An integrator who's fitting out an optics plant needs a mobile pneumatic balancing arm. It takes the weight of round tooling while one operator guides it by hand between carts and machines. The tooling weighs up to 75 kg and is 305 to 457 mm across. It goes up into the machines from below, so nothing may sit over it, and people set it down by hand, up to 6 mm off centre. It has to stay level anywhere from 1.2 to 2.3 m above the floor, reach 2.3 m from the middle of the base at all of those heights, and let the operator turn the tooling at least 300 degrees on the spot. Full load should rise at 0.4 m/s, and nobody should have to push more than 50 N up or down. At the next site they'll want to swap the holder for other tooling and leave the rest alone.

The site gives us air at 5 bar and a 120 V socket, of which we can have 60 W. The machine is rolled empty from bay to bay through a double door 1.8 m wide and 2.03 m high, and the floor allows 500 kg. It's indoors and dry, but the floor falls by up to 1 in 100. If air or power goes, everything stays where it is, load included. And nobody should be able to start working with it while it could tip over.

Count on 40 a year, and a works cost near $30,000. We're an ordinary special-machine shop: turning, milling, press brake, welding, saws, electrical bench and assembly. Local suppliers do casting, laser cutting, grinding, coating, moulding, extrusions and circuit boards.

---

**Where it would tip**

The 2.3 m reach must hold at both ends of the lift, where a sloping arm is up to 226 mm shorter. The arm as drawn measures 2,770 mm when level, 244 more than that takes. The pieces as drawn add up to about 413 kg, centred about 395 mm toward the arm.

Castors 810 mm out on a cross put the tipping line at 573 mm. The load then wins: 413 × 178 / (75 × 2,197) = 0.45. Ballast is the simple cure, but even at only 2.3 m a factor of 1.5 takes (1.5 × 75 × 1,727 − 413 × 178) / 573 = 211 kg, or about 624 kg in all. The floor allows 500.

So each leg gets a slider that comes out 510 mm and ends in a screw jack. The jacks stand 1,465 mm out and the tipping line moves to 1,036 mm: 413 × 641 / (75 × 1,734) = 2.0, or about 1.6 if the arm's own overhang counts as load. The heaviest jack carries about 2.5 kN. At the leg's mouth that bends the 80 × 40 × 4 slider with 2.5 kN × 570 mm, about 100 MPa through its slot, well under the 355 at which S355 yields.

With the sliders home the factor is 0.74, so the arm must stay locked then. In each leg two sprung contacts meet in the last 4 mm of travel, and a plunger switch drops into a neck in the jack's screw when the foot is down. All four legs are in series, so a broken lead also locks the arm. The switch senses position, not force: at full reach over one leg the opposite jack carries next to nothing, and a force switch would trip in normal work.

**Lifting level under a 2.03 m door**

A mast with a carriage also keeps the tooling level. But with the tooling at 2.3 m and 0.3 m of tool under it, the carriage sits at 2.0 m, and half its guide length above that puts the mast over the door. Two parallel links fold down instead. They are 1,440 mm long, 105 mm apart, and swing from 32.5 degrees below level to 30 above, which lifts 1,494 mm. The head stays at 1,940 mm.

Raising 75 kg at 0.4 m/s takes 294 W, so the lift can't be electric on 60 W. An air cylinder pulls down on a 320 mm tail of the lower link. The load, about 69 kg of elbow, forearm and tool, and 36 kg of links ask 2.3 kN m when level. The worst pull is at the top, where the tail's lever is 268 mm: 2.3 × cos 30° / 0.268 = 7.4 kN. A 160 mm bore with a 40 mm rod gives 8.5 kN at 4.5 bar. The next bore down, 125 with a 32 rod, gives 5.2.

**Three upright axes moved by hand**

Slew, elbow and tool swivel lift no weight as they turn, so they have no motors or reducers. That saves both watts and cost. Each runs on two taper roller bearings, back to back on a spacer.

- **Slew.** It carries about 3.6 kN m. The 75 mm seat with its 24.5 mm air bore has a modulus of 40,900 mm³, which gives 89 MPa, reversed as the arm swings. The spindle is 42CrMo4, turned with its own collar and screwed on, so this hardenable steel needs no weld.
- **Elbow.** It carries 1.3 kN m on a 40 mm seat: 208 MPa. This spindle is also 42CrMo4, with a 5 mm fillet at the shoulder.
- **Tool swivel.** It uses the elbow's bearings with an S355 spindle, because its post is welded on.

The link pivots run on sealed ball bearings. Stops limit slew to 325 degrees, elbow to 300 and swivel to 340.

**Staying put when air or power goes**

On a 1 in 100 floor the outstretched, loaded arm pulls downhill with about 36 N m at the slew and 13 at the elbow. One brake unit serves all three axes: a die spring sets it with (38 − 27) × 94 = 1,030 N, and a 63 mm compact cylinder frees it or adds to the spring.

Three units on a disc hold the slew with 3 × 2 × 0.4 × 1,030 × 0.079 = 195 N m without air. A lined shoe on an 88 mm drum gives 0.4 × 1,030 × 0.044 = 18 N m. That does for the swivel, where the load is centred, but leaves too little at the elbow. There a curved wedge in a grooved drum raises it to an estimated 44.

A spring-set rod lock of 9 kN holds the lift at 1.2 times the worst pull. A blocking valve traps the cylinder's air, and a burst valve shuts if the hose fails.

**Holding the tooling, feeling the hand**

The tooling rests on three arms on a 300 mm platen, between lips on a 460 mm circle. Ramps of 8 mm on the lips centre it. Fixed steps of 15 mm would leave the sizes between them up to 15 mm of play all round, more than the ramps can centre. So the arms have slots as long as the step between the platen's holes, and the lips can be set to any circle down to 300. The platen leaves the carrier by six M10 screws and two dowels, so another holder fits there. These pieces are aluminium, since every kilogram here loads the whole arm.

One load cell weighs the tooling and two carry the handle. The controller trims the cylinder's pressure to suit, and while the arm is free the handle's cells keep trimming it. It frees the brakes only within 0.01 MPa of balance, which is 188 N at the piston and about 43 N at the platen.

**Forty a year**

Patterns for castings would be spread over too few machines. The structure is therefore sawn tube and laser-cut plate, MIG-welded, with bearing seats bored after welding. Covers and cabinet are folded 1.5 mm sheet. Pins are hardened shafting, cut and tapped in the soft core. Cylinders, valves, load cells, castors, bearings and the rotary union are bought.

**Air and wires past the joints**

Air enters low on the column and rises through the slew spindle to a rotary union. The union's slip ring carries the outrigger circuit. Full lift speed moves 2.1 L/s at 4.6 bar absolute, about 580 L/min of free air, hence the 12 mm hose and 16 mm riser. Two screened cables and the brake tubes run along the upper link and forearm, with hanging loops at the joints.

**Putting it together**

The welded base gets its castors and sliders, then the column, plumbed with eight levelling screws. The slew unit and its brakes follow. The links and cylinder are built up against one head wall before the other closes it. Elbow, forearm, tool, covers and cabinet come last. The cabinet's back plate goes in already wired. A plugged hole in the rear cover gives access to the rod lock's release screw.

**Against the brief**

- **75 kg:** to be tested with a proof load at full reach. The spindles have thin margins; at the slew the fatigue factor is estimated at 1.5, and the elbow's fillet sees 320 MPa. A proof load doesn't show fatigue, so that sum must be done in full for both spindles before release.
- **Reach:** met, 2,544 mm at the lowest position and more elsewhere.
- **Height:** met, 1,066 to 2,560 mm.
- **Staying level:** to be tested. The links keep the elbow upright, but the loaded forearm alone bends by 1,040 × 1,075² / (2 × 210,000 × 441,000) = 0.0065 rad, or 0.4 degrees. The buyer must say how much tilt the tooling can have, and the share of links, column and legs has to be worked out. If the total is too much, the forearm needs a deeper tube.
- **Turning the tooling:** met, 340 degrees.
- **Tooling sizes, 6 mm off centre, changing the holder:** met. With the lips set 1.5 mm clear all round, tooling that comes down 6 mm off centre still lands within the 8 mm ramps. Nothing sits over it either: only the lips rise above its seat, by 20 mm.
- **0.4 m/s:** to be tested. The links' 20 degrees a second gives 0.42 m/s at the worst end if the air losses are as estimated.
- **50 N:** to be tested. At a fixed pressure it would likely be missed: cylinder friction adds to the 43 N, and at the bottom a full load balances at 2.3 × cos 32.5° / 0.276 = 7.0 kN instead of 7.4, a change of about 90 N at the platen. The handle's load cells keep trimming the pressure while the arm is free, so that the hand needn't make up for either. The change in balance is 400 / 18,850 = 0.02 MPa over a lift of 3.7 s, and the trim moves up to 0.04 MPa a second. At full lift speed that makes 580 + 165 = 745 L/min, and the burst valve shuts only at 800. That is 7% apart on estimated flows, so the valve must be tried at full speed, and a larger one fitted if it shuts. What friction still asks of the hand at the start of a move is for the test to show.
- **60 W:** met, 24 V × 0.58 A = 14 W.
- **Door:** met, 1,940 mm high and 1,560 wide with a jack lever at its worst. The arm points straight ahead between two legs, and the overhead cord is unplugged. With the elbow bolted in its fold and the handle turned fore or aft, the width from jack lever to platen lip is 780 + 1,150 × sin 30° + 243 = 1,598 mm.
- **500 kg:** to be tested. The pieces as drawn add up to about 413 kg, and a full load makes that 488. A base plate 600 mm square, a 500 mm column foot 20 mm thick, both without openings, and 10 mm gussets would bring 28 kg more, and miss the limit by 16. So the base plate is 500 mm square, the foot 470 mm across and 15 thick, the gussets are 8 mm, and both plates have 100 mm openings between the legs. That leaves 12 kg for cables, hoses, paint, errors, and the elbow's bolt and the locks that are still to be drawn, so the first machine must be weighed.
- **Without air or power:** met. The brakes hold 195 N m against 36 at the slew and 44 against 13 at the elbow, and the rod lock 9 kN against 7.4.
- **Holding on the slope:** met once the jacks have levelled the base, as a freed arm drifts downhill until then. The switches don't check this, so the instructions ask for a spirit level on the legs. Opposite jacks need 2,930 / 100 = 29 mm, and a few more where the floor is uneven. With necks of 22 mm in the jacks' screws the switches would allow only 20. The necks are therefore 37 mm long and allow 35, and nuts of 63 mm keep at least 20 mm of thread engaged.
- **No work while it could tip:** missed in part. The arm stays locked until all four legs are out and their jacks down, but nothing stops someone setting a load on a parked, outstretched arm, or winding up a jack under a load that is already held. Sliders and jacks must stay locked in their working places unless the elbow is bolted in its folded position, where a full load stands at most 850 mm out and even the castors hold it: 413 × 178 / (75 × 277) = 3.5. How the elbow's bolt can free four sliders and four jacks, and be held while any of them is loose, has still to be worked out.
- **Cost:** not costed. Hand-moved axes, one shared brake unit and welded stock serve it, but bought parts and shop hours have yet to be priced against the $30,000.

One more weak spot: the slew stop's rubber takes only 5 of the loaded arm's 18 J, and passes on about 7.5 kN. It needs a buffer with more travel, as the elbow has, or proof by calculation that post, pin and arm can take the other 13 J.

The model that follows still lacks the elbow's bolt and the locks on sliders and jacks, and they must be in before its release.

design.py (build123d, millimetres) builds the pieces and their assembly, and ends with product, the parts list, where each made piece names the folder of its shop programs. Its other words: bodies: what moves as one, the first standing still; joins: how the copies of a body hold; joints: a tree, each at 0 in the pose drawn; stops: copies that meet at the end of a range; loops: pins that close a linkage; followers: pushed along until they touch; springs: their two ends; cables: drawn only; order: each copy with the way it comes from, and how far; show: about six seconds of the product at work; carries: the load of its use; yearly: how many are made in a year; spec: the ratings, loads, sizes and flows of such a product; drives: what moves each axis; tools: tool points with their payload; tolerances: datums, sizes and fits that matter, by piece. Part 1 of 6:

FILE: design.py
"""Mobile pneumatic balancing arm for round optics tooling: outrigger base, slewing head, parallel lift links, elbow and tool swivel."""
import math
from contextlib import contextmanager
from functools import cache

from build123d import *


# ---- Pose, in degrees ----
BASE_TURN = 21  # first leg, from the lift links
DROP, RISE = 32.5, 30  # lift links below and above level; drawn at the lower end
FOREARM_TURN, ELBOW_SWING = -104, 150
TOOL_TURN = -43  # handle, from the forearm
CASTOR_TURNS = (-27, -60, -66, -30)
LEVER_TURNS = (5, 60, 180, 165)

EDGE_BREAK = 0.3  # on the cut edges of plates that a hand meets

# ---- Base ----
CASTOR_H, WHEEL_D, WHEEL_W, CASTOR_TRAIL, CASTOR_AT, CASTOR_PLATE = 160, 125, 50, 45, 810, 6
PAD_L, PAD_W, PAD_T = 160, 110, 10
CASTOR_BOLTS = [(x, y) for x in (-65, 65) for y in (-40, 40)]
LEG_W, LEG_H, LEG_WALL, LEG_R, LEG_END = 50, 90, 4, 6, 895
LEG_Z = CASTOR_H + PAD_T + LEG_H / 2
SLIDER_W, SLIDER_H, SLIDER_R, SLIDER_L, SLIDER_OUT = 40, 80, 5, 800, 550
SLIDER_TRAVEL = 510  # pushed home, the jack's foot stays outside the castor's sweep
SLIDER_END = LEG_END + SLIDER_OUT
SLIDER_Z = LEG_Z - LEG_H / 2 + LEG_WALL + SLIDER_H / 2
CLAMP_AT, CLAMP_SLOT = 675, 11  # a screw under each leg clamps its slider and ends its travel
CLAMP_NUT_L, CLAMP_NUT_W = 50, SLIDER_W - 2 * SLIDER_R - 1
LEG_SHIM = (40, 30, 1.5)  # the loaded slider bears on it in the leg's mouth; picked to leave 0.5
END_PLATE_H, END_PLATE_T = 100, 8
JACK_NUT_AF, JACK_NUT_L, JACK_TRAVEL = 24, 63, 126  # up from the floor
JACK_AT = SLIDER_END + END_PLATE_T + JACK_NUT_AF / 2
FOOT_D, FOOT_H, FOOT_PAD, FOOT_CONE, FOOT_THREAD, JACK_ROD_L, LEVER_THREAD = 60, 38, 3, 27, 16, 365, 24
FOOT_BALL, FOOT_BALL_Z, FOOT_NECK = 24, 17, 21  # the screw turns on this ball while the foot stands still
BASE_SIDE, BASE_T, BASE_CORNER = 500, 12, 35
BASE_WINDOW = (100, 276)  # openings between the legs save weight in base plate and column foot: across, and their circle
BASE_TOP = LEG_Z + LEG_H / 2 + BASE_T

# ---- Outrigger interlock: in each leg a switch that closes with the jack down, behind two contacts that meet with the slider out ----
JACK_ROD_TOP = FOOT_H - FOOT_THREAD + JACK_ROD_L
JACK_NECK_D, JACK_NECK_L, JACK_NECK_RAMP, JACK_NECK_UNDER = 13, 37, 3, 2  # with the foot level with the wheels, the neck starts so far under the plunger; the rest is for levelling the base
JACK_SWITCH_M, JACK_SWITCH_THREAD, JACK_SWITCH_L, JACK_SWITCH_IN = 8, 24, 42, 7  # it is set to trip halfway between neck and thread, and locked
PLUNGER_D, PLUNGER_STROKE, PLUNGER_WAY = 4, 3, 6  # its flat tip is wider than the jack's pitch
CONTACT_T, CONTACT_H, CONTACT_SCREW, CONTACT_PITCH = 20, 45, 8, 12  # one block stands on the clamp nut, and its twin hangs in the slider's rear end
CONTACT_M, CONTACT_THREAD, CONTACT_TAIL, CONTACT_PAD_T, CONTACT_NOSE = 5, 14, 24, 2, 8
CONTACT_PIN_D, CONTACT_STROKE, CONTACT_PRESSED = 3, 6, 4  # the pins meet their pads so far before the slider's stop
CONDUIT_D, CONDUIT_WALL, CONDUIT_L, CONDUIT_Z = 8, 1, 600, 8  # each block's tube keeps its lead clear of the other
CONDUIT_HOLE, CONDUIT_DEEP, CONDUIT_LEAD_IN, CONDUIT_WAY = 7.9, 16, 0.6, 4.5
LEAD_D, CORE_D, LEG_WAY_D, LEG_WAY_AT = 3.5, 1.5, 20, 60  # the four leads meet in the long leg and leave by its side
BASE_JUNCTION, BASE_WAY, LEAD_BUSH_D = (85, 125), (40, 40), 10  # under the base plate, along the first two legs; the way opens into the column
SLIP_RING_D, SLIP_RING_TOP = 46, 48  # part of the rotary union

# ---- Column ----
COLUMN_FOOT_D, COLUMN_FOOT_T, FOOT_PCD = 470, 15, 430
COLUMN_D, COLUMN_WALL, COLUMN_L = 140, 6, 823
COLUMN_Z = BASE_TOP + COLUMN_FOOT_T
GUSSET_H, GUSSET_FOOT, GUSSET_TOP, GUSSET_TOE, GUSSET_CLIP, GUSSET_T = 400, 112, 28, 75, 22, 8
RIB_H, RIB_W, RIB_T = 65, 36, 8
FLANGE_D, FLANGE_T, FLANGE_PCD = 225, 20, 190
SLEW_Z = COLUMN_Z + COLUMN_L + FLANGE_T
FILTER_TURN, FILTER_Z, FILTER_OUT, FILTER_PAD_T, FILTER_SCREW, INLET_Z, INLET_THREAD = BASE_TURN - 45, 715, 44, 10, 18, 440, 22

# ---- Slew unit; heights from the underside of the spindle's flange ----
SLEW_BEARING = (75, 115, 25, 19, 17, 26)  # 32015: bore, outside, width, cup width, cup angle, rollers
SLEW_SEAL, SLEW_SLEEVE_L, SLEEVE_PLAY = (90, 115, 9), 17, 0.1  # one at each end; the upper runs on a sleeve that holds the tab washer 1.5 above it
SLEW_NUT = (75, 98, 13, 8, 3.5)  # KM15 and MB15: thread, outside, width, the tab's width and depth
TAB_WASHER_T, TAB_PLAY = 1.5, 0.5
SLEW_COLLAR, SLEW_COLLAR_PCD, SLEW_SPIGOT = 126, 108, 92  # the spindle's collar is screwed under its flange, and is the pilot in the column's
HOUSING_D, HOUSING_LOW, HOUSING_TOP, HOUSING_FLANGE_T, HOUSING_PILOT, HOUSING_PILOT_L = 150, 27, 178, 18, 124, 10
SLEW_CONES = (38, 172)  # the backs of the two inner rings
SLEW_FILLET, SLEW_CONE_CORNER = 1.2, 1.5  # the spindle's seat ends in a fillet, inside the corner of the 32015's bore
SLEW_THREAD, SLEW_PITCH, SPINDLE_TOP, SPINDLE_TOP_D = (185, 205), 2, 215, 66
SUPPLY_HOSE, RISER_TUBE = 12, 16  # bores of 9 and 12
AIR_BORE, UNION_THREAD, UNION_DEEP, UNION_OUTLET = 24.5, 26, 20, 70  # the supply tube rises through the spindle
STOP_PIN_D, STOP_PIN_HOLE, STOP_PIN_L, STOP_PIN_DEEP, STOP_PIN_Z, STOP_PIN_TURN = 20, 19.97, 70, 23, 80, -90
# The loaded arm brings 18 J to the slew stop at 0.5 m/s; the rubber gives 5 and passes on 7.5 kN. It stands within the flange's rim, so the cylinder passes 25 or more away
STOP_POST_D, STOP_POST_L, STOP_POST_PILOT, STOP_POST_TURN, STOP_LAND = 30, 80, 12, BASE_TURN + 90, 42
STOP_NECK_D, STOP_RUBBER_D, STOP_RUBBER_L = 18, 36, 36
STOP_POST_AT = (FLANGE_D - STOP_RUBBER_D) / 2
HEAD_Z = SLEW_Z + HOUSING_TOP

# ---- Brakes: a die spring sets each pad with 1030 N; its compact cylinder frees it, or raises that to 2590 N; the linings have 0.4 on steel ----
BRAKE_BORE, BRAKE_STROKE, BRAKE_SIDE, BRAKE_L, BRAKE_BOLT, BRAKE_ROD, BRAKE_PORT, BRAKE_GAP = 63, 10, 75.5, 59, 28.25, 16, 8, 1
BRAKE_BOLTS = [(x, y) for x in (-BRAKE_BOLT, BRAKE_BOLT) for y in (-BRAKE_BOLT, BRAKE_BOLT)]
SPRING_D, SPRING_FREE, SPRING_FITTED, SPRING_RATE = 32, 38, 26, 94  # ISO 10243, green; fitted with the brake free
PUCK_D, PUCK_PLAY, PUCK_L, PUCK_BACK, PUCK_STUD, LINING_D, LINING_T = 40, 0.05, 36, 2, 10, 38, 5
GUIDE_D, GUIDE_BORE, GUIDE_L, GUIDE_FLANGE, BRAKE_PLATE_T = 52, 44, 40, (70, 12), 20  # the bushed guide takes the drag off the rod
BRAKE_REACH = PUCK_BACK + PUCK_L + LINING_T + BRAKE_GAP  # cylinder's face to disc or drum
DISC_D, DISC_T, DISC_BORE, DISC_PCD, DISC_PIN, DISC_PIN_DEEP = 196, 4.5, 36, 50, (8, 30), 18  # the disc floats on six pins and lies on the anvils
DISC_PIN_POSITION, DISC_CLAMP_PCD = 0.03, 90  # the zone for each pin's hole in spindle and disc; two screws hold the disc for boring, inside the linings' track
CALIPER_AT, CALIPER_TURNS = 79, (180, 51, -51)  # three calipers hold the slew with 490 N m, without air with 195
ANVIL_T, ANVIL_STUD, DISC_PLAY = 10, 18, 0.1
BRIDGE_ENDS, BRIDGE_W, BRIDGE_BORE, CALIPER_POST_D = (-120, 118), 200, 65, 20
CALIPER_POSTS = [(x, y) for x in (-108, 108) for y in (-60, 60)]
DRUM_D, DRUM_BORE, DRUM_L, KEY_W, KEY_H, KEY_L, KEY_DEEP = 88, 30, 28, 8, 7, 22, 4  # a shoe of the drum's radius holds the wrist with 45 N m at 2.3 MPa, without air with 18
DRUM_RIM, DRUM_RECESS, SHOE_NOSE = 40, 62, 5  # the wrist drum's rim is wider than the lining, and reaches over the lock nut
SHOE_BUSH_L, SHOE_NOTCH, GUIDE_SCREW, GUIDE_SCREW_IN = 30, (4.5, 5.5), (6, 16, 4, 3), 1.5  # a screw's dog in a notch keeps the shoe square: width, length; thread, length, dog and its length
# A curved wedge in a groove holds the elbow with 110 N m at 3 MPa, without air with 44. Its flanks are steeper than the friction angle of 22 degrees, so it comes out by itself.
GROOVE_D, GROOVE_W, GROOVE_ROOT, WEDGE_FLANK, WEDGE_WRAP, WEDGE_DEEP, WEDGE_LINING_T = 96, 22, 33, 27, 110, 12, 3
WEDGE_D, WEDGE_T, WEDGE_NECK, WEDGE_H = 82, 16, 4, 34  # its head: across, thick, and its back and tip beyond the puck

# ---- Head; x from the slew axis, heights from its underside ----
HEAD_BACK, HEAD_FRONT, HEAD_H, HEAD_SHOULDER, HEAD_RIDGE = -348, 119, 629, 480, -215
HEAD_IN, SIDE_T, FLOOR_T, FLOOR_BACK = 102, 10, 25, -128
HEAD_OUT = HEAD_IN + SIDE_T
FLOOR_SCREWS = [(x, FLOOR_T / 2) for x in (-90, 0, 90)]
SLEEVE_D, SLEEVE_L, SLEEVE_DEEP = 13, 20, 11  # spring sleeves round the floor's and the elbow's screws take their shear
DISC_Z = FLOOR_T + ANVIL_T + LINING_T + DISC_PLAY
BRIDGE_Z = DISC_Z + DISC_T + BRAKE_REACH - GUIDE_FLANGE[1] - BRAKE_PLATE_T
TIE_D, TIE_THREAD, TIES = 30, 21, [(-316, 450), (-316, 121), (78, 590)]
BUFFER_D, BUFFER_L, BUFFER_AT, BUFFER_PAD_L, BUFFER_PAD_T = 44, 90, 200, 60, 10  # pads on the tail meet rubber sleeves on two more ties and end the lift
PIVOT_X, PIVOT_Z, PIN_GAP = 68, 343, 105
TRUNNION_X, TRUNNION_Z, TRUNNION_D, TRUNNION_HALF, TRUNNION_NOSE = -231, -228, 55, 106, (44, 4)
HANGER_W, HANGER_T, HANGER_TOP, HANGER_TOE, HANGER_R = 118, 15, 64, 49, 20
HANGER_SCREWS = [(x, z) for x in (-38, 0, 38) for z in (17, 48)]
BUSH_D, BUSH_FLANGE_D, HANGER_RECESS = 62, 74, 3
AIR_WAY, AIR_WAY_D, WIRE_WAY, WIRE_WAY_D = (-12, 140), 56, (-155, 122), 32
STOP_BOX, STOP_BOX_EAR = (-110, 330), 41  # emergency stop on the far side
COVER_T, COVER_LAP, COVER_SCREW_IN, COVER_SEAM, LINK_SLOT = 1.5, 20, 12, 360, (68, 245, 535)  # the slot leaves room for a finger
CORNER_GAP = 0.5  # between the walls of a folded tray
COVER_PLAY = 0.3  # on each side of a cover, before both faces get 0.08 of powder
COVER_W = 2 * (HEAD_OUT + COVER_PLAY + COVER_T)

# ---- Lift cylinder: bore, rod, ports and tie rods as ISO 15552, with short caps and a heavy trunnion; along its axis from the trunnion ----
BORE, BARREL_D, CAP_SIDE, TIE_ROD_AT, ROD_D, ROD_GUIDE, CAP_THREAD = 160, 170, 180, 70, 40, (65, 28), 24
LOWER_CAP, UPPER_CAP, PORTS, PORT_D = (-225, -188), (186, 230), (-206, 204), 26.44
PISTON_T, PISTON_SPARE = 24, 9  # the buffers can give 5 before the piston meets a cap
EYE_THREAD, ROD_NUT_T = 36, 12  # the rod end, ISO 12240-4, is screwed so far into the rod
ROD_END_D = 25  # bore in the ball (H7)
ROD_END_TH = 24  # thread
ROD_END_PITCH = 2  # thread pitch
ROD_END_B = 31  # ball width
ROD_END_C = 22  # eye width
ROD_END_HEAD = 60  # eye diameter
ROD_END_BALL = 42.86  # ball diameter
ROD_END_H = 94  # ball's centre to the end of the stud
ROD_END_TL = 57  # thread length
LOCK_FLANGE, LOCK_D, LOCK_L, LOCK_PORT = (170, 20), 140, 112, 60  # the rod lock on the upper cap is the lift's brake
ACCESS_D, ACCESS_Z = 50, TRUNNION_Z + UPPER_CAP[1] + LOCK_PORT  # a plugged hole in the rear cover lets a socket onto its release screw at any height of the arm
SENSOR_TEE, SENSOR_D, SENSOR_L = (19, 34, 18, 14), 22, 62  # behind the port's elbow: across, long, its branch's place and length
HOSE_AXIS, HOSE_ELBOW_L, BURST_VALVE_L, HOSE_TAIL_L = 32, 24, 46, 52

# ---- Lift links ----
LINK_L, TAIL_L = 1440, 320
UPPER_SIDE, UPPER_WALL, LOWER_SIDE, LOWER_WALL, TUBE_R = 50, 4, 60, 5, 7
MAIN_BEARING, LINK_BEARING = (40, 80, 18, 1), (30, 62, 23.8, 2)  # 6208 and 3206: bore, outside, width, rows
MAIN_BOSS_D, BOSS_D, SHIM_T, PIN_PLAY = 96, 76, 2, 0.04  # the shims are picked in steps of 0.1 to fill the fork
BORE_GRIP, SLEW_GRIP = 0.04, 0.06  # outer rings turn under load: their seats are P7, the slew housing's R7
SEAT_PLAY, SEAT_RELIEF, WAIST_RAMP = 0.02, 1, 4  # the taper bearings' inner rings slide on g6 seats, and their nut clamps them on a spacer
CONE_SPACER_WALL = (0.5, 7)  # its bore and outside, over the seat; it is faced to the measured pair, for 0.03 of preload
BEARING_FLOAT = 0.5  # of each pivot's two ball bearings one floats in an H7 seat, so far off its shoulder
BOSS_SHOULDER, SPACER_WALL = 3, (1, 8)  # a spacer's bore and outside, over its pin
TAIL_HALF, TAIL_END, TAIL_NECK, TAIL_TAPER, TAIL_T, TAIL_IN = 36, 28, 100, 240, 12, 16
MAIN_WASHER_D, PIN_WASHER_D, PIN_WASHER_T = 54, 42, 4

# ---- Elbow and wrist; x from the swivel's axis, heights from the spindle's end of its housing ----
SWIVEL_BEARING = (40, 68, 19, 14.5, 14, 22)  # 32008
SWIVEL_SEAL, SWIVEL_NUT = (50, 68, 8), (40, 58, 9, 6, 2.5)  # a seal at each end; KM8 and MB8
SWIVEL_L, SWIVEL_WAIST, SWIVEL_CONE, SWIVEL_THREAD, SWIVEL_PITCH, NECK_D = 115, 60, 10, (113, 128), 1.5, 56
DRUM_Z = SWIVEL_THREAD[1] + DRUM_L / 2
ELBOW_PIN = (-112, 87)  # the lower link's
BLOCK_HALF, BLOCK_BACK, ELBOW_IN, ELBOW_T = 56, 70, 50, 12
ELBOW_SCREWS = [(x, z) for x in (-42, 42) for z in (19, 96)]
ELBOW_GAP, ELBOW_LUG = 10, (43, 70, 8, 24, 9)  # the lug on the spindle's flange: from, to, thickness, half its angle, and the radius of its seats for the stop pin
# The lug meets a dowel in a greased slider, which lies across the block between two polyurethane springs. The loaded forearm brings 14.4 J at 0.5 m/s;
# a spring takes 15 over its 9 mm, at 3.3 kN and 8 MPa, and the slider's friction 5 more. A harder push ends with the dowel in the round end of its slot
ELBOW_STOP_R, ELBOW_STOP_D, ELBOW_STOP_HOLE, ELBOW_STOP_L, ELBOW_STOP_OUT = 52, 16, 15.97, 70, 9
BUFFER_BORE, BUFFER_Z, BUFFER_TRAVEL, BUFFER_SLOT, BUFFER_SLOT_DEEP, BUFFER_PLAY = 32, 48, 9, 17, 36, 0.08
ELBOW_RUBBER, RUBBER_FITTED, RUBBER_PEG = (25, 10.5, 32), 31.5, (10.7, 12)  # ISO 10069: outside, bore, free length; each sticks on a peg of the slider
STOP_SLIDER_HALF, BUFFER_SLOT_END = ELBOW_IN - RUBBER_FITTED, BUFFER_TRAVEL - (BUFFER_SLOT - ELBOW_STOP_D) / 2
ELBOW_SHOULDER, ELBOW_FILLET = -6, 5  # the spindle's seat ends in a fillet under the seal's sleeve: 208 MPa nominal at the rated load, 320 at the fillet
ARM_FLANGE_L, ARM_FLANGE_W, ARM_FLANGE_T = 150, 140, 15
ARM_COLLAR, ARM_COLLAR_T, ARM_COLLAR_PCD = 96, 14, 72  # the flange lies on the spindle's collar and is screwed to it
ARM_BOLTS = [(x, y) for x in (-58, 58) for y in (-53, 53)]
BRAKE_PLATE_W, BRAKE_PLATE_ENDS, ELBOW_BRAKE_T = 76, (40, 180), 25
BRAKE_PLATE_SCREWS = [(y, z) for y in (-26, 26) for z in (52, 82)]
HOOD_L, HOOD_ENDS, HOOD_SCREWS, HOOD_SCREW_AT = 106, (100, 215), (130, 154), 18
FOREARM_L, FOREARM_SIDE, FOREARM_WALL, FOREARM_RIB = 1150, 60, 4, (110, 8)
FOREARM_TOP = -ELBOW_GAP - 2 * ARM_FLANGE_T
WRIST_BOSS_D, WRIST_RISE, WRIST_NECK = 80, 20, 22
WRIST_PIN_D, WRIST_PIN_L, WRIST_PIN_AT, WRIST_BOLT, WRIST_BOLT_L, WRIST_BOLT_Z = 16, 55, 80, 12, 80, 11.5
GUARD_R, GUARD_L, GUARD_H, GUARD_DOWN, GUARD_BAR, GUARD_SCREW_DOWN = 48, 160, 120, 4, (148, 12, 20), 12
GUARD_SCREWS = (BLOCK_HALF + BRAKE_PLATE_T / 2, GUARD_BAR[0])

# ---- Tool; x toward the handle, heights from the top of the wrist boss ----
POST_SIDE, POST_WALL, POST_L, POST_FLANGE, POST_FLANGE_T = 50, 4, 74, 120, 10
POST_BOLTS = [(x, y) for x in (-45, 45) for y in (-45, 45)]
TOOL_Z = WRIST_NECK + POST_L + POST_FLANGE_T
TOOL_X, TOOL_L, TOOL_IN, TOOL_H, TOOL_BASE_T, TOOL_SIDE_T = 10, 230, 63, 135, 15, 12
TOOL_TIE_Z, TOOL_TIE_H, TOOL_COVER_LAP, TOOL_COVER_SCREWS = 108, 20, 34, (-35, 0, 35)
CELL_L, CELL_W, CELL_H, CELL_SPACER = 174, 60, 65, (45, 32)  # weighing cell
CELL_BOLTS = [(x, y) for x in (52, 77) for y in (-15, 15)]
OVERLOAD_AT, OVERLOAD_GAP = (-29, 29), 0.6  # bolt heads, set so far under the carrier and locked, guard the cell
JUNCTION_AT, JUNCTION_EAR, JUNCTION_SIDE = (88, -27), 29, 20  # its entries face the front cover
CARRIER_Z = TOOL_Z + TOOL_BASE_T + CELL_H + 2 * CELL_SPACER[1]
CARRIER_L, CARRIER_W, CARRIER_T = 200, 160, 20
PLATEN_D, PLATEN_T, PLATEN_PCD, PLATEN_DOWEL = 300, 20, 100, 68
TOOLING_D = 460  # between the lips, for round tooling of 457
ARM_W, ARM_H, ARM_IN, ARM_DEEP, ARM_SCREWS, ARM_TURNS = 25, 16, 90, 10, (106, 136), (60, 180, 300)
ARM_STEP, ARM_STEPS = 15, 5  # the arms can be screwed on further in, for tooling down to 300
ARM_SLOT = (11, 8)  # their slots are one step long, for any size between; width and depth of the room for the screws' heads
ARM_BED, DOWEL_SLIP, DOWEL_GRIP = (0, ARM_W + 0.2, 7), 8.05, 7.97  # a bed's inner end, width and corner; holes for dowels of 8
LIP_H, LIP_T, LIP_SCREW, LIP_RAMP, LIP_LEAN = 36, 10, 6, 8, 30  # the ramp centres tooling that is set down so far aside
HANDLE_Y, HANDLE_Z, BAR_SIDE, BAR_WALL, BAR_R, BAR_BACK = 128, 142, 30, 2, 3, -15
HANDLE_PLATE = (-105, 100, 45, 10)  # back, front, width, thickness
HAND_CELL, HAND_CELL_PADS, HAND_CELL_BOLTS = 40, (6, 2), (48, 68)
BRACKET_L, BRACKET_W, BRACKET_H, BRACKET_T, BRACKET_SCREWS, BRACKET_SCREW_Z = 156, 75, 25, 8, (-58, 0, 58), 17
BRACKET_Z = HANDLE_Z + BAR_SIDE / 2 + HANDLE_PLATE[3] + HAND_CELL + sum(HAND_CELL_PADS)
LOOP_X, LOOP_D, LOOP_WALL, LOOP_R, LOOP_HALF, LOOP_SLOPE, LOOP_END, LOOP_WIRE = 300, 27, 2, 90, 135, 35, 55, 60
BOX_W, BOX_DEEP, BOX_H, BOX_T, BOX_END_T, BOX_SCREW_Z = 135, 73, 70, 2, 12, 26

# ---- Cabinet; across and up from the middle of its back ----
CABINET_X, CABINET_Z, CABINET_W, CABINET_H, CABINET_DEEP, CABINET_T, CABINET_OFF = -100, 292, 345, 450, 148, 1.5, 18
CABINET_SPACER_D, PLATE_BOSS_D = 16, 14  # both are welded to the cabinet: spacers outside, bosses for the back plate inside
CABINET_SCREWS = [(a, b) for a in (-140, 140) for b in (-190, 190)]
PANEL_SCREWS = [(a, b) for a in (-115, 115) for b in (-185, 185)]
RIM, DOOR_T, DOOR_GAP, DOOR_LIP, HINGE_IN, HINGE_BACK, HINGE_BOSS_D, HINGE_BOSS_L = 20, 2, 2, 22, 14, 12, 14, 20
DOOR_W, DOOR_H = CABINET_W - 2 * (RIM + DOOR_GAP), CABINET_H - 2 * (RIM + DOOR_GAP)
HINGE = (DOOR_W / 2 - HINGE_IN, CABINET_DEEP + DOOR_T - HINGE_BACK)
LAMP_AT, LATCH_AT, DOOR_STOP = (0, 91), (-116, -20), (20, 80, 12)
CABINET_EARTH, DOOR_EARTH = (96, 90), (105, 120)  # weld studs under the top wall and behind the door
GLAND_AT, GLAND_HOLE, INLET_AT = (-118, 72), 32.5, (-67, 70)
CORD_HOLES, EARTH_LUG = [(-5, 0, 9), (6, 0, 5)], 9  # place and size of the cord and the stop lead in their gland
PANEL_W, PANEL_H, PANEL_T = 285, 400, 4
PANEL_Z = CABINET_T + CABINET_OFF + PANEL_T
RAIL_AT, RAIL_L, RAIL_SCREW = (0, 128), 250, 117
BOARD_AT, BOARD_L, BOARD_W, BOARD_T, BOARD_OFF = (-68, 25), 130, 90, 1.6, 10
BOARD_HOLES = [(x, y) for x in (-60, 0, 60) for y in (-40, 40)]
BOARD_PLUGS = {"supply": (-46, 37), "stop": (-30, 37), "lamp": (-14, 37), "controller": (18, 37), "brake valve": (42, 37),
               "pressure switch": (-49, -37), "blocking valve": (-35, -37), "weighing cell": (-17, -37), "lift pressure": (11, -37), "handle": (30, -37)}
MODULES = {"Mains selector": (-95, 36, 66, 4), "Breaker": (-58, 18, 68, 2), "Power supply": (-14, 53, 56, 4), "Stop relay": (34, 23, 90, 3), "Terminal row": (80, 50, 45, 8)}  # place, width, depth, poles
AIR_UNITS = {"Pressure controller": ([(42, 20)], 50, 70, 50), "Brake valve": ([(110, 20)], 22, 70, 34), "Balance regulator": ([(22, -72), (98, -72)], 42, 42, 42),
             "Booster": ([(8, -152)], 56, 56, 56), "Blocking valve": ([(-56, -72)], 40, 56, 44), "Pressure switch": ([(-125, -72)], 30, 30, 34),
             "Air manifold": ([(-103, -138)], 56, 26, 26)}  # places, width, height, depth
AIR_PORTS = {"Pressure controller": [(-1, -20, 6), (1, -20, 6)], "Brake valve": [(-1, 0, 6), (1, -22, 9), (1, 0, 9), (1, 22, 9), (-1, -26, 4)], "Balance regulator": [(-1, 0, 6), (1, 0, 6)],
             "Booster": [(-1, -8, 12), (1, -8, 12), (-1, 20, 6), (1, 20, 6)], "Blocking valve": [(-1, 0, 12), (1, 0, 20)], "Pressure switch": [(1, 0, 6)],
             "Air manifold": [(-1, 0, RISER_TUBE), (1, 0, 12)]}  # side, place along it, tube
AIR_TOPS = {"Pressure controller": [(22, 0), (22, 28), (20, 30)], "Brake valve": [(9, 0), (9, 22), (8, 23)], "Booster": [(27, 0), (27, 10), (18, 24), (6, 26), (6, 32)],
            "Balance regulator": [(18, 0), (14, 24), (5, 26), (5, 34), (15, 34), (15, 46), (13, 48)], "Blocking valve": [(15, 0), (15, 24), (6, 24), (6, 28)],
            "Pressure switch": [(12, 0), (12, 4), (11, 5)]}  # the half section of a coil, bonnet or knob
MANIFOLD_OUTLETS = (-18, -6, 6, 18)
EAR, PORT_OUT, PORT_UP = 6, 7, 12  # an air unit's screws and its elbow ports, beyond its body

# ---- Loom: four sleeved strands, two by two ----
STRAND_D, TIE_PAD_T, TIE_T, TIE_LOOP, BRANCH_LOOP = 9, 3, 1.2, 23, 10
LOOM_UP, BRANCH_UP = (TIE_PAD_T + TIE_T + loop / 2 for loop in (TIE_LOOP, BRANCH_LOOP))
BRANCH_TIES, BRANCH_SLOPE = (-55, -15), (123, 10)  # on the elbow's near plate: their places; the first one's height, and the branch's rise in degrees
LINK_TIES, FOREARM_TIES = range(410, 1130, 100), range(345, 800, 145)
ANCHOR_L, ANCHOR_SCREWS = 40, (-13, 13)  # where a working loop pulls, the tie's base is screwed down under the loom
LINK_ANCHORS, FOREARM_ANCHORS = ((ties[0], ties[-1]) for ties in (LINK_TIES, FOREARM_TIES))

PITCH = {3: 0.5, 4: 0.7, 5: 0.8, 6: 1, 8: 1.25, 10: 1.5, 12: 1.75, 16: 2}
CLEAR = {3: 3.4, 4: 4.5, 5: 5.5, 6: 6.6, 8: 9, 10: 11, 12: 13.5, 16: 17.5}
G1_8, G1_4, G3_8, G3_4 = (9.73, 0.907), (13.16, 1.337), (16.66, 1.337), (PORT_D, 1.814)  # pipe threads, ISO 228
UP, DOWN, EAST, WEST, NORTH, SOUTH = (0, 0, 1), (0, 0, -1), (1, 0, 0), (-1, 0, 0), (0, 1, 0), (0, -1, 0)
LOW, HIGH = (Align.CENTER, Align.CENTER, Align.MIN), (Align.CENTER, Align.CENTER, Align.MAX)


def polar(r, angle):
    return r * math.cos(math.radians(angle)), r * math.sin(math.radians(angle))


def circle_of(pcd, count, start=0.0):
    return [polar(pcd / 2, start + 360 * k / count) for k in range(count)]


def on_tail(along, across, slope):
    """A point of the head's side, given along and above the tail as it stands at that slope."""
    (ax, az), (bx, bz) = polar(along, 180 - slope), polar(across, 90 - slope)
    return PIVOT_X + ax + bx, PIVOT_Z + az + bz


BUFFERS = [on_tail(BUFFER_AT, side * (TAIL_HALF + BUFFER_PAD_T + BUFFER_D / 2), slope) for side, slope in ((1, DROP), (-1, -RISE))]
CALIPERS = [polar(CALIPER_AT, turn) for turn in CALIPER_TURNS]
TAIL_PIN = on_tail(TAIL_L, 0, DROP)
EYE_AT = math.dist(TAIL_PIN, (TRUNNION_X, TRUNNION_Z))
CYLINDER_TILT = math.degrees(math.atan2(TAIL_PIN[0] - TRUNNION_X, TAIL_PIN[1] - TRUNNION_Z))
HEAD_OUTLINE = [(HEAD_BACK, 0), (HEAD_BACK, HEAD_SHOULDER), (HEAD_RIDGE, HEAD_H), (HEAD_FRONT, HEAD_H), (HEAD_FRONT, 0)]
HEAD_SLOPE = math.degrees(math.atan2(HEAD_H - HEAD_SHOULDER, HEAD_RIDGE - HEAD_BACK))
# Covers run clockwise round the head: start, end, the turns of the outline there, and their screws from the start.
COVERS = {"Rear cover": ((HEAD_BACK, 5), HEAD_OUTLINE[1], (0, 90 - HEAD_SLOPE), (20, 397)),
          "Slope cover": (HEAD_OUTLINE[1], HEAD_OUTLINE[2], (90 - HEAD_SLOPE, HEAD_SLOPE), (35, 165)),
          "Top cover": (HEAD_OUTLINE[2], HEAD_OUTLINE[3], (HEAD_SLOPE, 90), (35, 285)),
          "Upper front cover": (HEAD_OUTLINE[3], (HEAD_FRONT, COVER_SEAM), (90, 0), (45, 253)),
          "Lower front cover": ((HEAD_FRONT, COVER_SEAM), HEAD_OUTLINE[4], (0, 0), (47, 309))}


# ---- Features that many pieces share ----
def toward(point, way, x=None):
    """A place whose z axis points that way."""
    return Plane(origin=point, x_dir=x, z_dir=way).location


def level(points, z):
    return [(x, y, z) for x, y in points]


def drill(d, depth, points, way=DOWN, tip=False):
    with Locations(*[toward(p, way) for p in points]):
        Cylinder(d / 2, depth, align=LOW, mode=Mode.SUBTRACT)
        if tip:
            with Locations((0, 0, depth)):
                Cone(d / 2, 0, 0.3 * d, align=LOW, mode=Mode.SUBTRACT)


def tap(m, depth, points, way=DOWN):
    """Blind tapped holes, with the core drill's run-out."""
    drill(m - PITCH[m], depth + 2 * PITCH[m], points, way, tip=True)
    drill(m, depth, points, way)


def sleeved_tap(depth, points, way):
    """M10 behind a shear sleeve's seat."""
    tap(10, depth, points, way)
    drill(SLEEVE_D, SLEEVE_DEEP, points, way, tip=True)


def countersink(m, points, way=DOWN):
    with Locations(*[toward(p, way) for p in points]):
        Cone(1.13 * m, m / 2, 0.63 * m, align=LOW, mode=Mode.SUBTRACT)


def boss(d, length, points, way=UP):
    with Locations(*[toward(p, way) for p in points]):
        Cylinder(d / 2, length, align=LOW)


def hexagon(af, length, points, way=UP, mode=Mode.ADD):
    for p in points:
        with BuildSketch(Plane(origin=p, z_dir=way)) as flats:
            RegularPolygon(af / 2, 6, major_radius=False)
        extrude(flats.sketch, length, dir=way, mode=mode)


def chamfered(outline):
    """The outline with each corner that has a third number cut off by so much."""
    out = []
    for before, p, after in zip(outline[-1:] + outline[:-1], outline, outline[1:] + outline[:1]):
        out += [tuple(p[i] + (q[i] - p[i]) * p[2] / math.dist(p[:2], q[:2]) for i in (0, 1)) for q in (before, after)] if len(p) == 3 else [p]
    return out


def section(outline):
    """A half section (radius, height) to revolve about z."""
    with BuildSketch(Plane.XZ) as half:
        Polygon(*chamfered(outline), align=None)
    return half.sketch


def sleeve(d, bore, length, edge=0.5):
    return [(bore / 2, 0, edge), (d / 2, 0, edge), (d / 2, length, edge), (bore / 2, length, edge)]


def rod(d, length, edge=0.5):
    return [(0, 0), (d / 2, 0, edge), (d / 2, length, edge), (0, length)]


def turned(outline):
    with BuildPart() as piece:
        revolve(section(outline), Axis.Z)
    return piece.part


def box_tube(w, h, wall, r, start):
    """The section of a hollow bar that runs along x."""
    with BuildSketch(Plane.YZ.offset(start)) as tube:
        RectangleRounded(w, h, r)
        RectangleRounded(w - 2 * wall, h - 2 * wall, r - wall, mode=Mode.SUBTRACT)
    return tube.sketch


def channel(plane, width, height, t):
    """The section of a sheet folded to a U, inside radius one thickness, its web on the plane's x axis."""
    with BuildSketch(plane) as u:
        with Locations((0, height)):
            RectangleRounded(width, 2 * height, 2 * t)
            RectangleRounded(width - 2 * t, 2 * height - 2 * t, t, mode=Mode.SUBTRACT)
        with Locations((0, 2 * height)):
            Rectangle(2 * width, 2 * height, mode=Mode.SUBTRACT)
    return u.sketch


# ---- Base ----
def fixed_leg(start, clamps, ways=()):
    with BuildPart() as leg:
        extrude(box_tube(LEG_W, LEG_H, LEG_WALL, LEG_R, start), LEG_END - start, dir=EAST)
        drill(CLEAR[10], LEG_WALL, [(x, 0, -LEG_H / 2) for x in clamps], UP)
        for x, side in ways:
            drill(LEG_WAY_D, LEG_WALL, [(x, side * LEG_W / 2, 0)], (0, -side, 0))
    return leg.part


LEG_WAYS = [(0, -1), (0, 1), (LEG_WAY_AT, 1)]  # place and side


def make_long_leg():
    return fixed_leg(-LEG_END, (-CLAMP_AT, CLAMP_AT), LEG_WAYS)


def make_short_leg():
    return fixed_leg(LEG_W / 2, (CLAMP_AT,))


BASE_JUNCTION_SCREWS = [(BASE_JUNCTION[0] + end * JUNCTION_EAR, BASE_JUNCTION[1]) for end in (-1, 1)]


def make_base_plate():
    with BuildPart() as plate:
        with BuildSketch() as outline:
            Rectangle(BASE_SIDE, BASE_SIDE)
            chamfer(outline.vertices(), BASE_CORNER)
        extrude(amount=BASE_T)
        drill(12, BASE_T, level(circle_of(FOOT_PCD, 8, 22.5), BASE_T))
        with Locations(Rot(0, 0, -45)):  # the legs run to its corners
            drill(4, BASE_T, level(BASE_JUNCTION_SCREWS, BASE_T))
            drill(LEAD_BUSH_D, BASE_T, level([BASE_WAY], BASE_T))
            drill(BASE_WINDOW[0], BASE_T, level(circle_of(BASE_WINDOW[1], 4, 45)[1:], BASE_T))  # the junction block takes the first place
    return plate.part


def make_castor_pad():
    with BuildPart() as pad:
        with BuildSketch():
            RectangleRounded(PAD_L, PAD_W, 10)
        extrude(amount=PAD_T)
        drill(CLEAR[10], PAD_T, level(CASTOR_BOLTS, PAD_T))
    return pad.part


SLIDER_SLOT = (CLAMP_AT - SLIDER_END + (CLAMP_SLOT - 10) / 2, CLAMP_AT - SLIDER_END + SLIDER_TRAVEL - (CLAMP_SLOT - 10) / 2)  # centres of its ends, from the slider's tip


def contact_screws(x):
    """The two screws of a contact block whose middle lies there."""
    return [(x, side * CONTACT_SCREW) for side in (-1, 1)]


SLIDER_SCREWS, CLAMP_NUT_SCREWS = contact_screws(CONTACT_T / 2 - SLIDER_L), contact_screws((CLAMP_NUT_L - CONTACT_T) / 2)


def make_sliding_leg():
    with BuildPart() as leg:
        extrude(box_tube(SLIDER_W, SLIDER_H, LEG_WALL, SLIDER_R, -SLIDER_L), SLIDER_L, dir=EAST)
        with BuildSketch(Plane.XY.offset(-SLIDER_H / 2)):
            with Locations((sum(SLIDER_SLOT) / 2, 0)):
                SlotCenterToCenter(SLIDER_SLOT[1] - SLIDER_SLOT[0], CLAMP_SLOT)
        extrude(amount=LEG_WALL, mode=Mode.SUBTRACT)
        drill(CLEAR[4], LEG_WALL, level(SLIDER_SCREWS, SLIDER_H / 2))
        countersink(4, level(SLIDER_SCREWS, SLIDER_H / 2))
    return leg.part


def make_leg_end_plate():
    with BuildPart() as plate:
        with BuildSketch():
            RectangleRounded(LEG_W, END_PLATE_H, 4)
        extrude(amount=END_PLATE_T)
        drill(JACK_SWITCH_M, END_PLATE_T, [(0, 0, END_PLATE_T)])
    return plate.part


def make_leg_shim():
    with BuildPart() as shim:
        with BuildSketch():
            RectangleRounded(*LEG_SHIM[:2], 2)
        extrude(amount=LEG_SHIM[2])
    return shim.part


def make_leg_clamp_nut():
    with BuildPart() as nut:
        with BuildSketch():
            RectangleRounded(CLAMP_NUT_L, CLAMP_NUT_W, 3)
        extrude(amount=PAD_T)
        drill(10, PAD_T, [(0, 0, PAD_T)])
        drill(CLEAR[4], PAD_T, level(CLAMP_NUT_SCREWS, 0), UP)
        countersink(4, level(CLAMP_NUT_SCREWS, 0), UP)
    return nut.part


def make_jack_nut():
    with BuildPart() as piece:
        hex_head(JACK_NUT_AF, JACK_NUT_L)
        drill(16, JACK_NUT_L, [(0, 0, JACK_NUT_L)])
        drill(PLUNGER_WAY, JACK_NUT_AF / 2, [(0, JACK_NUT_AF / 2, JACK_NUT_L / 2)], SOUTH)  # in the flat that is welded to the end plate
    return piece.part


JACK_NECK_LOW = SLIDER_Z - JACK_NECK_UNDER - JACK_ROD_TOP
JACK_NECK = [(8, JACK_NECK_LOW - JACK_NECK_RAMP), (JACK_NECK_D / 2, JACK_NECK_LOW), (JACK_NECK_D / 2, JACK_NECK_LOW + JACK_NECK_L), (8, JACK_NECK_LOW + JACK_NECK_L + JACK_NECK_RAMP)]
JACK_SCREW = [(0, -JACK_ROD_L), (8, -JACK_ROD_L, 0.6), *JACK_NECK, (8, 0, 0.6), (0, 0)]


def make_jack_screw():
    return turned(JACK_SCREW)


CONTACT_HEIGHTS = [(SLIDER_H - 2 * LEG_WALL - PAD_T + side * CONTACT_PITCH) / 2 for side in (-1, 1)]  # about the middle between the clamp nut and the slider's roof
CONTACT_GAP = CLAMP_AT + CLAMP_NUT_L / 2 - (SLIDER_END - SLIDER_L) - 2 * CONTACT_T  # between the blocks, with the slider out


def make_contact_block():
    """It stands on z = 0; its contacts and its conduit point along +x from x = 0."""
    with BuildPart() as block:
        Box(CONTACT_T, CLAMP_NUT_W, CONTACT_H, align=(Align.MAX, Align.CENTER, Align.MIN))
        tap(4, 11, level(contact_screws(-CONTACT_T / 2), 0), UP)
        drill(CONTACT_M, CONTACT_T, [(0, 0, z) for z in CONTACT_HEIGHTS], WEST)
        drill(CONDUIT_HOLE, CONDUIT_DEEP, [(0, 0, CONDUIT_Z)], WEST, tip=True)
        with Locations(toward((0, 0, CONDUIT_Z), WEST)):
            Cone(CONDUIT_HOLE / 2 + CONDUIT_LEAD_IN, CONDUIT_HOLE / 2, CONDUIT_LEAD_IN, align=LOW, mode=Mode.SUBTRACT)
        drill(CONDUIT_WAY, CONTACT_T, [(0, 0, CONDUIT_Z)], WEST)
    return block.part


def make_leg_conduit():
    return ring(CONDUIT_D - 2 * CONDUIT_WALL, CONDUIT_D, CONDUIT_L)


# ---- Column ----
def make_column_foot():
    with BuildPart() as foot:
        Cylinder(COLUMN_FOOT_D / 2, COLUMN_FOOT_T, align=LOW)
        drill(SLEW_COLLAR, COLUMN_FOOT_T, [(0, 0, COLUMN_FOOT_T)])
        drill(CLEAR[12], COLUMN_FOOT_T, level(circle_of(FOOT_PCD, 8, 22.5), COLUMN_FOOT_T))
        drill(BASE_WINDOW[0], COLUMN_FOOT_T, level(circle_of(BASE_WINDOW[1], 4, 45), COLUMN_FOOT_T))
        drill(10, COLUMN_FOOT_T, level(circle_of(FOOT_PCD, 8), COLUMN_FOOT_T))  # levelling screws
    return foot.part


def make_column():
    with BuildPart() as column:
        with BuildSketch():
            Circle(COLUMN_D / 2)
            Circle(COLUMN_D / 2 - COLUMN_WALL, mode=Mode.SUBTRACT)
        extrude(amount=COLUMN_L)
        drill(INLET_THREAD, 2 * COLUMN_WALL, [(COLUMN_D / 2, 0, INLET_Z - COLUMN_Z)], WEST)  # the air inlet's thread
    return column.part


def make_column_flange():
    with BuildPart() as flange:
        Cylinder(FLANGE_D / 2, FLANGE_T, align=LOW)
        drill(SLEW_COLLAR + 0.6, FLANGE_T, [(0, 0, FLANGE_T)])
        drill(CLEAR[12], FLANGE_T, level(circle_of(FLANGE_PCD, 6), FLANGE_T))
    return flange.part


SLEW_COLLAR_SCREWS = circle_of(SLEW_COLLAR_PCD, 12, 15)


def make_slew_flange():
    post = polar(STOP_POST_AT, STOP_POST_TURN - BASE_TURN)
    with BuildPart() as flange:
        with BuildSketch():
            Circle(FLANGE_D / 2)
            with Locations(post):  # a land for the post's weld
                Circle(STOP_LAND / 2)
        extrude(amount=FLANGE_T)
        drill(SLEW_SPIGOT, FLANGE_T, [(0, 0, FLANGE_T)])
        drill(10, FLANGE_T, level(SLEW_COLLAR_SCREWS, FLANGE_T))
        drill(CLEAR[12], FLANGE_T, level(circle_of(FLANGE_PCD, 6), FLANGE_T))
        drill(STOP_POST_PILOT, FLANGE_T, [(*post, FLANGE_T)])
    return flange.part


def make_gusset():
    with BuildPart() as gusset:
        with BuildSketch() as outline:
            Polygon((GUSSET_CLIP, 0), (GUSSET_FOOT, 0), (GUSSET_FOOT, GUSSET_TOE), (GUSSET_TOP, GUSSET_H), (0, GUSSET_H), (0, GUSSET_CLIP), align=None)
            fillet(outline.vertices().group_by(Axis.Y)[-1].sort_by(Axis.X)[-1], 12)
        extrude(amount=GUSSET_T)
    return gusset.part


def make_flange_rib():
    with BuildPart() as rib:
        with BuildSketch():
            Polygon((0, -RIB_H), (RIB_T, -RIB_H), (RIB_W, -RIB_T), (RIB_W, 0), (RIB_T, 0), (0, -RIB_T), align=None)
        extrude(amount=RIB_T)
    return rib.part

def make_filter_pad():
    with BuildPart() as pad:
        with BuildSketch():
            RectangleRounded(56, 40, 4)
        extrude(amount=FILTER_PAD_T)
        drill(6, FILTER_PAD_T, [(x, 0, FILTER_PAD_T) for x in (-FILTER_SCREW, FILTER_SCREW)])
    return pad.part


# ---- Slew unit ----
def threaded_seat(d, shoulder, thread, lead):
    """A g6 seat for two inner rings and a seal's sleeve, and the lock nut's thread beyond it."""
    return [((d - SEAT_PLAY) / 2, shoulder), ((d - SEAT_PLAY) / 2, thread[1], lead)]


def seat_waist(bearing, backs):
    """The spindle is thinner between its two inner rings: floor diameter, from, to."""
    return bearing[0] - SEAT_RELIEF, backs[0] + bearing[2] + 2, backs[1] - bearing[2] - 2


def thread_relief(d, pitch, start):
    """Groove behind a thread: floor diameter, from, to."""
    return d - 1.5 * pitch - 0.25, start - 2 * pitch, start


SLEW_TAB_ENDS, DISC_PINS = (SLEW_THREAD[0] - 2, SLEW_THREAD[1] + 5), circle_of(DISC_PCD, 6, 30)
SLEW_SPINDLE = [(AIR_BORE / 2, -FLANGE_T), (SLEW_COLLAR / 2, -FLANGE_T, 1), (SLEW_COLLAR / 2, 0, 0.5), ((SLEW_SPIGOT - 2 * SEAT_PLAY) / 2, 0), ((SLEW_SPIGOT - 2 * SEAT_PLAY) / 2, FLANGE_T, 0.5),
                (SLEW_SEAL[0] / 2, FLANGE_T), (SLEW_SEAL[0] / 2, SLEW_CONES[0], 1.5), *threaded_seat(SLEW_NUT[0], SLEW_CONES[0], SLEW_THREAD, 1.5),
                (SPINDLE_TOP_D / 2, SLEW_THREAD[1]), (SPINDLE_TOP_D / 2, SPINDLE_TOP, 1), (AIR_BORE / 2, SPINDLE_TOP)]
SLEW_COVE = ((SLEW_NUT[0] - SEAT_PLAY) / 2, SLEW_CONES[0], SLEW_FILLET)


def relieve(floor, low, high, ramp=0):
    """A groove round a shaft; its walls run out over the ramp's length for each mm of depth."""
    revolve(section([(floor / 2, low + ramp), (floor / 2 + 1, low), (floor, low), (floor, high), (floor / 2 + 1, high), (floor / 2, high - ramp)]), Axis.Z, mode=Mode.SUBTRACT)


def keyseat(d, width, depth, ends):
    """A round-ended slot along the +x side of a shaft, between the centres of its ends."""
    with BuildSketch(Plane.YZ.offset(d / 2 - depth)) as slot:
        with Locations((0, sum(ends) / 2)):
            SlotCenterToCenter(ends[1] - ends[0], width, rotation=90)
    extrude(slot.sketch, depth + 1, dir=EAST, mode=Mode.SUBTRACT)


def make_slew_spindle():
    with BuildPart() as spindle:
        revolve(section(SLEW_SPINDLE), Axis.Z)
        fillet(spindle.edges().filter_by_position(Axis.Z, SLEW_CONES[0] - 0.1, SLEW_CONES[0] + 0.1).filter_by(GeomType.CIRCLE).sort_by(SortBy.RADIUS)[0], SLEW_FILLET)
        relieve(*seat_waist(SLEW_BEARING, SLEW_CONES), ramp=WAIST_RAMP)
        relieve(*thread_relief(SLEW_NUT[0], SLEW_PITCH, SLEW_THREAD[0]))
        keyseat(SLEW_NUT[0], SLEW_NUT[3], SLEW_NUT[4] + TAB_PLAY, SLEW_TAB_ENDS)
        drill(CLEAR[10], FLANGE_T, level(SLEW_COLLAR_SCREWS, -FLANGE_T), UP)
        drill(DOWEL_GRIP, DISC_PIN_DEEP + 2, level(DISC_PINS, SPINDLE_TOP), tip=True)
        drill(UNION_THREAD, UNION_DEEP, [(0, 0, SPINDLE_TOP)])
    return spindle.part


SLEW_SLEEVE = sleeve(SLEW_SEAL[0], SLEW_BEARING[0] + SLEEVE_PLAY, SLEW_SLEEVE_L, 1)


def make_slew_seal_sleeve():
    return turned(SLEW_SLEEVE)


def cone_spacer_section(bearing, backs):
    return sleeve(bearing[0] + CONE_SPACER_WALL[1], bearing[0] + CONE_SPACER_WALL[0], backs[1] - backs[0] - 2 * bearing[2])


SLEW_SPACER = cone_spacer_section(SLEW_BEARING, SLEW_CONES)


def make_slew_spacer():
    return turned(SLEW_SPACER)


def slew_housing_section():
    cup, waist, neck, top = (SLEW_BEARING[1] - SLEW_GRIP) / 2, SLEW_BEARING[1] / 2 - 6, HOUSING_TOP - HOUSING_FLANGE_T, HOUSING_TOP + HOUSING_PILOT_L
    low, high = SLEW_CONES[0] + SLEW_BEARING[2], SLEW_CONES[1] - SLEW_BEARING[2]
    return [(cup, HOUSING_LOW, 1), (HOUSING_D / 2, HOUSING_LOW, 1), (HOUSING_D / 2, neck), (FLANGE_D / 2, neck, 1), (FLANGE_D / 2, HOUSING_TOP, 1), (HOUSING_PILOT / 2, HOUSING_TOP),
            (HOUSING_PILOT / 2, top, 1), (cup, top, 1), (cup, high), (waist, high), (waist, low), (cup, low)]


def make_slew_housing():
    with BuildPart() as housing:
        revolve(section(slew_housing_section()), Axis.Z)
        drill(CLEAR[12], HOUSING_FLANGE_T, level(circle_of(FLANGE_PCD, 6), HOUSING_TOP))
        drill(STOP_PIN_HOLE, HOUSING_D / 2, [(0, -HOUSING_D / 2, STOP_PIN_Z)], NORTH)
    return housing.part


STOP_POST = [(0, -10), (STOP_POST_PILOT / 2 - 0.1, -10, 1), (STOP_POST_PILOT / 2 - 0.1, 0), (STOP_POST_D / 2, 0, 0.5), (STOP_POST_D / 2, STOP_POST_L - STOP_RUBBER_L, 0.5),
             (STOP_NECK_D / 2, STOP_POST_L - STOP_RUBBER_L), (STOP_NECK_D / 2, STOP_POST_L, 1.5), (0, STOP_POST_L)]


def make_stop_post():
    return turned(STOP_POST)


# ---- Brakes ----
DISC_CLAMPS = circle_of(DISC_CLAMP_PCD, 2)


def make_brake_disc():
    with BuildPart() as disc:
        Cylinder(DISC_D / 2, DISC_T, align=LOW)
        drill(DISC_BORE, DISC_T, [(0, 0, DISC_T)])
        drill(DOWEL_SLIP, DISC_T, level(DISC_PINS, DISC_T))
        drill(CLEAR[6], DISC_T, level(DISC_CLAMPS, DISC_T))
    return disc.part


def brake_seat(x, y, t=BRAKE_PLATE_T):
    """Holes for a brake's guide and screws, in a plate that lies on z = 0."""
    drill(GUIDE_D, t, [(x, y, t)])
    drill(6, t, [(x + a, y + b, t) for a, b in BRAKE_BOLTS])


CALIPER_POST = sleeve(CALIPER_POST_D, CLEAR[8], BRIDGE_Z - FLOOR_T)


def make_caliper_post():
    return turned(CALIPER_POST)


def make_caliper_bridge():
    with BuildPart() as bridge:
        with BuildSketch():
            with Locations((sum(BRIDGE_ENDS) / 2, 0)):
                RectangleRounded(BRIDGE_ENDS[1] - BRIDGE_ENDS[0], BRIDGE_W, 20)
            Circle(BRIDGE_BORE / 2, mode=Mode.SUBTRACT)
        extrude(amount=BRAKE_PLATE_T)
        for at in CALIPERS:
            brake_seat(*at)
        drill(CLEAR[8], BRAKE_PLATE_T, level(CALIPER_POSTS, BRAKE_PLATE_T))
    return bridge.part


BRAKE_ANVIL = [(0, 0), (LINING_D / 2, 0, 0.5), (LINING_D / 2, ANVIL_T, 0.5), (5, ANVIL_T), (5, ANVIL_T + ANVIL_STUD, 1), (0, ANVIL_T + ANVIL_STUD)]
ANVIL_RELIEF = thread_relief(10, PITCH[10], ANVIL_T + 2 * PITCH[10])


def make_brake_anvil():
    with BuildPart() as anvil:
        revolve(section(BRAKE_ANVIL), Axis.Z)
        relieve(*ANVIL_RELIEF)
        drill(5, LINING_D, [(LINING_D / 2, 0, ANVIL_T / 2)], WEST)  # for a tommy bar
    return anvil.part


BRAKE_GUIDE = [(GUIDE_BORE / 2, 0, 0.5), (GUIDE_FLANGE[0] / 2, 0, 0.5), (GUIDE_FLANGE[0] / 2, GUIDE_FLANGE[1], 0.5), ((GUIDE_D - PUCK_PLAY) / 2, GUIDE_FLANGE[1]),
               ((GUIDE_D - PUCK_PLAY) / 2, GUIDE_L, 1), (GUIDE_BORE / 2, GUIDE_L, 0.5)]


def make_brake_guide():
    return turned(BRAKE_GUIDE)


def make_shoe_guide():
    with BuildPart() as guide:
        revolve(section(BRAKE_GUIDE), Axis.Z)
        drill(GUIDE_SCREW[0], GUIDE_FLANGE[0] / 2, [(0, -GUIDE_FLANGE[0] / 2, GUIDE_FLANGE[1] / 2)], NORTH)
    return guide.part


CUP_DEEP, WEDGE_SLOPE = SPRING_FITTED - PUCK_BACK, math.tan(math.radians(WEDGE_FLANK))
SHOE_R = DRUM_D / 2 + LINING_T  # with the brake set, the drum's axis lies so far beyond the puck's face
WEDGE_R = SHOE_R + ELBOW_BRAKE_T - BRAKE_PLATE_T  # and so far at the elbow
WEDGE_IN, WEDGE_LINING_W = GROOVE_D / 2 - WEDGE_DEEP, WEDGE_LINING_T / math.cos(math.radians(WEDGE_FLANK))
SHOE_NOTCH_ENDS = (PUCK_L - SHOE_NOTCH[1], PUCK_L + SHOE_NOTCH[0])


def groove_half(r):
    """Half the width of the elbow drum's groove at that radius."""
    return GROOVE_W / 2 - (GROOVE_D / 2 - r) * WEDGE_SLOPE


def puck_section(nose):
    """A cup for the spring."""
    r = (PUCK_D - PUCK_PLAY) / 2
    return [(0, -nose), (r, -nose, 0.5), (r, PUCK_L, 1), (SPRING_D / 2, PUCK_L, 0.5), (SPRING_D / 2, PUCK_L - CUP_DEEP), (0, PUCK_L - CUP_DEEP)]


def make_brake_puck():
    with BuildPart() as puck:
        revolve(section(puck_section(0)), Axis.Z)
        drill(10, PUCK_L - CUP_DEEP, [(0, 0, PUCK_L - CUP_DEEP)])
    return puck.part


def make_brake_shoe():
    with BuildPart() as shoe:
        revolve(section(puck_section(SHOE_NOSE)), Axis.Z)
        drill(10, PUCK_L, [(0, 0, PUCK_L - CUP_DEEP)])
        drill(2 * SHOE_R, 2 * PUCK_D, [(0, -PUCK_D, -SHOE_R)], NORTH)
        with BuildSketch(Plane.XZ):
            with Locations((0, sum(SHOE_NOTCH_ENDS) / 2)):
                SlotCenterToCenter(SHOE_NOTCH_ENDS[1] - SHOE_NOTCH_ENDS[0], SHOE_NOTCH[0], rotation=90)
        extrude(amount=PUCK_D, dir=NORTH, mode=Mode.SUBTRACT)
    return shoe.part


def make_shoe_lining():
    with BuildPart() as lining:
        with BuildSketch(Plane.XZ):
            with Locations((0, -SHOE_R)):
                Circle(SHOE_R)
                Circle(DRUM_D / 2, mode=Mode.SUBTRACT)
        extrude(amount=LINING_D, both=True)
        Cylinder(LINING_D / 2, SHOE_R, align=HIGH, mode=Mode.INTERSECT)
    return lining.part


def make_guide_screw():
    m, length, dog, dog_l = GUIDE_SCREW
    with BuildPart() as screw:
        revolve(section([(0, -length), (dog / 2, -length, 0.3), (dog / 2, dog_l - length), (m / 2, dog_l - length, 0.6), (m / 2, 0, 0.6), (0, 0)]), Axis.Z)
        hexagon(m / 2, m / 2, [(0, 0, 0)], DOWN, Mode.SUBTRACT)
    return screw.part


WEDGE_BLANK = [(0, -WEDGE_H), (WEDGE_D / 2, -WEDGE_H, 0.5), (WEDGE_D / 2, -WEDGE_NECK, 0.5), ((PUCK_D - PUCK_PLAY) / 2, -WEDGE_NECK), *puck_section(0)[2:]]
WEDGE_FOOT = groove_half(WEDGE_IN) - WEDGE_LINING_W  # half its thickness at the inner edge
WEDGE_OUT = WEDGE_IN + (WEDGE_T / 2 - WEDGE_FOOT) / WEDGE_SLOPE  # its flanks run out here


def round_groove(corners, turn=0):
    """A section (radius, place along the drum's axis), turned so far from the middle of the wedge."""
    with BuildSketch(Plane(origin=(0, 0, -WEDGE_R), x_dir=UP, z_dir=WEST).rotated((0, turn, 0))) as cut:
        Polygon(*corners, align=None)
    return cut.sketch


def make_brake_wedge():
    with BuildPart() as wedge:
        revolve(section(WEDGE_BLANK), Axis.Z)
        tap(10, PUCK_STUD + 3, [(0, 0, PUCK_L - CUP_DEEP)])
        with Locations(*[(0, side * (WEDGE_T + WEDGE_D) / 2, 0) for side in (-1, 1)]):
            Box(2 * WEDGE_D, WEDGE_D, 2 * WEDGE_H, align=HIGH, mode=Mode.SUBTRACT)
        flank = [(0, WEDGE_T), (WEDGE_OUT, WEDGE_T), (WEDGE_OUT, WEDGE_T / 2), (WEDGE_IN, WEDGE_FOOT)]
        revolve(round_groove(flank + [(r, -y) for r, y in flank[::-1]], 180), Axis((0, 0, -WEDGE_R), NORTH), mode=Mode.SUBTRACT)
    return wedge.part
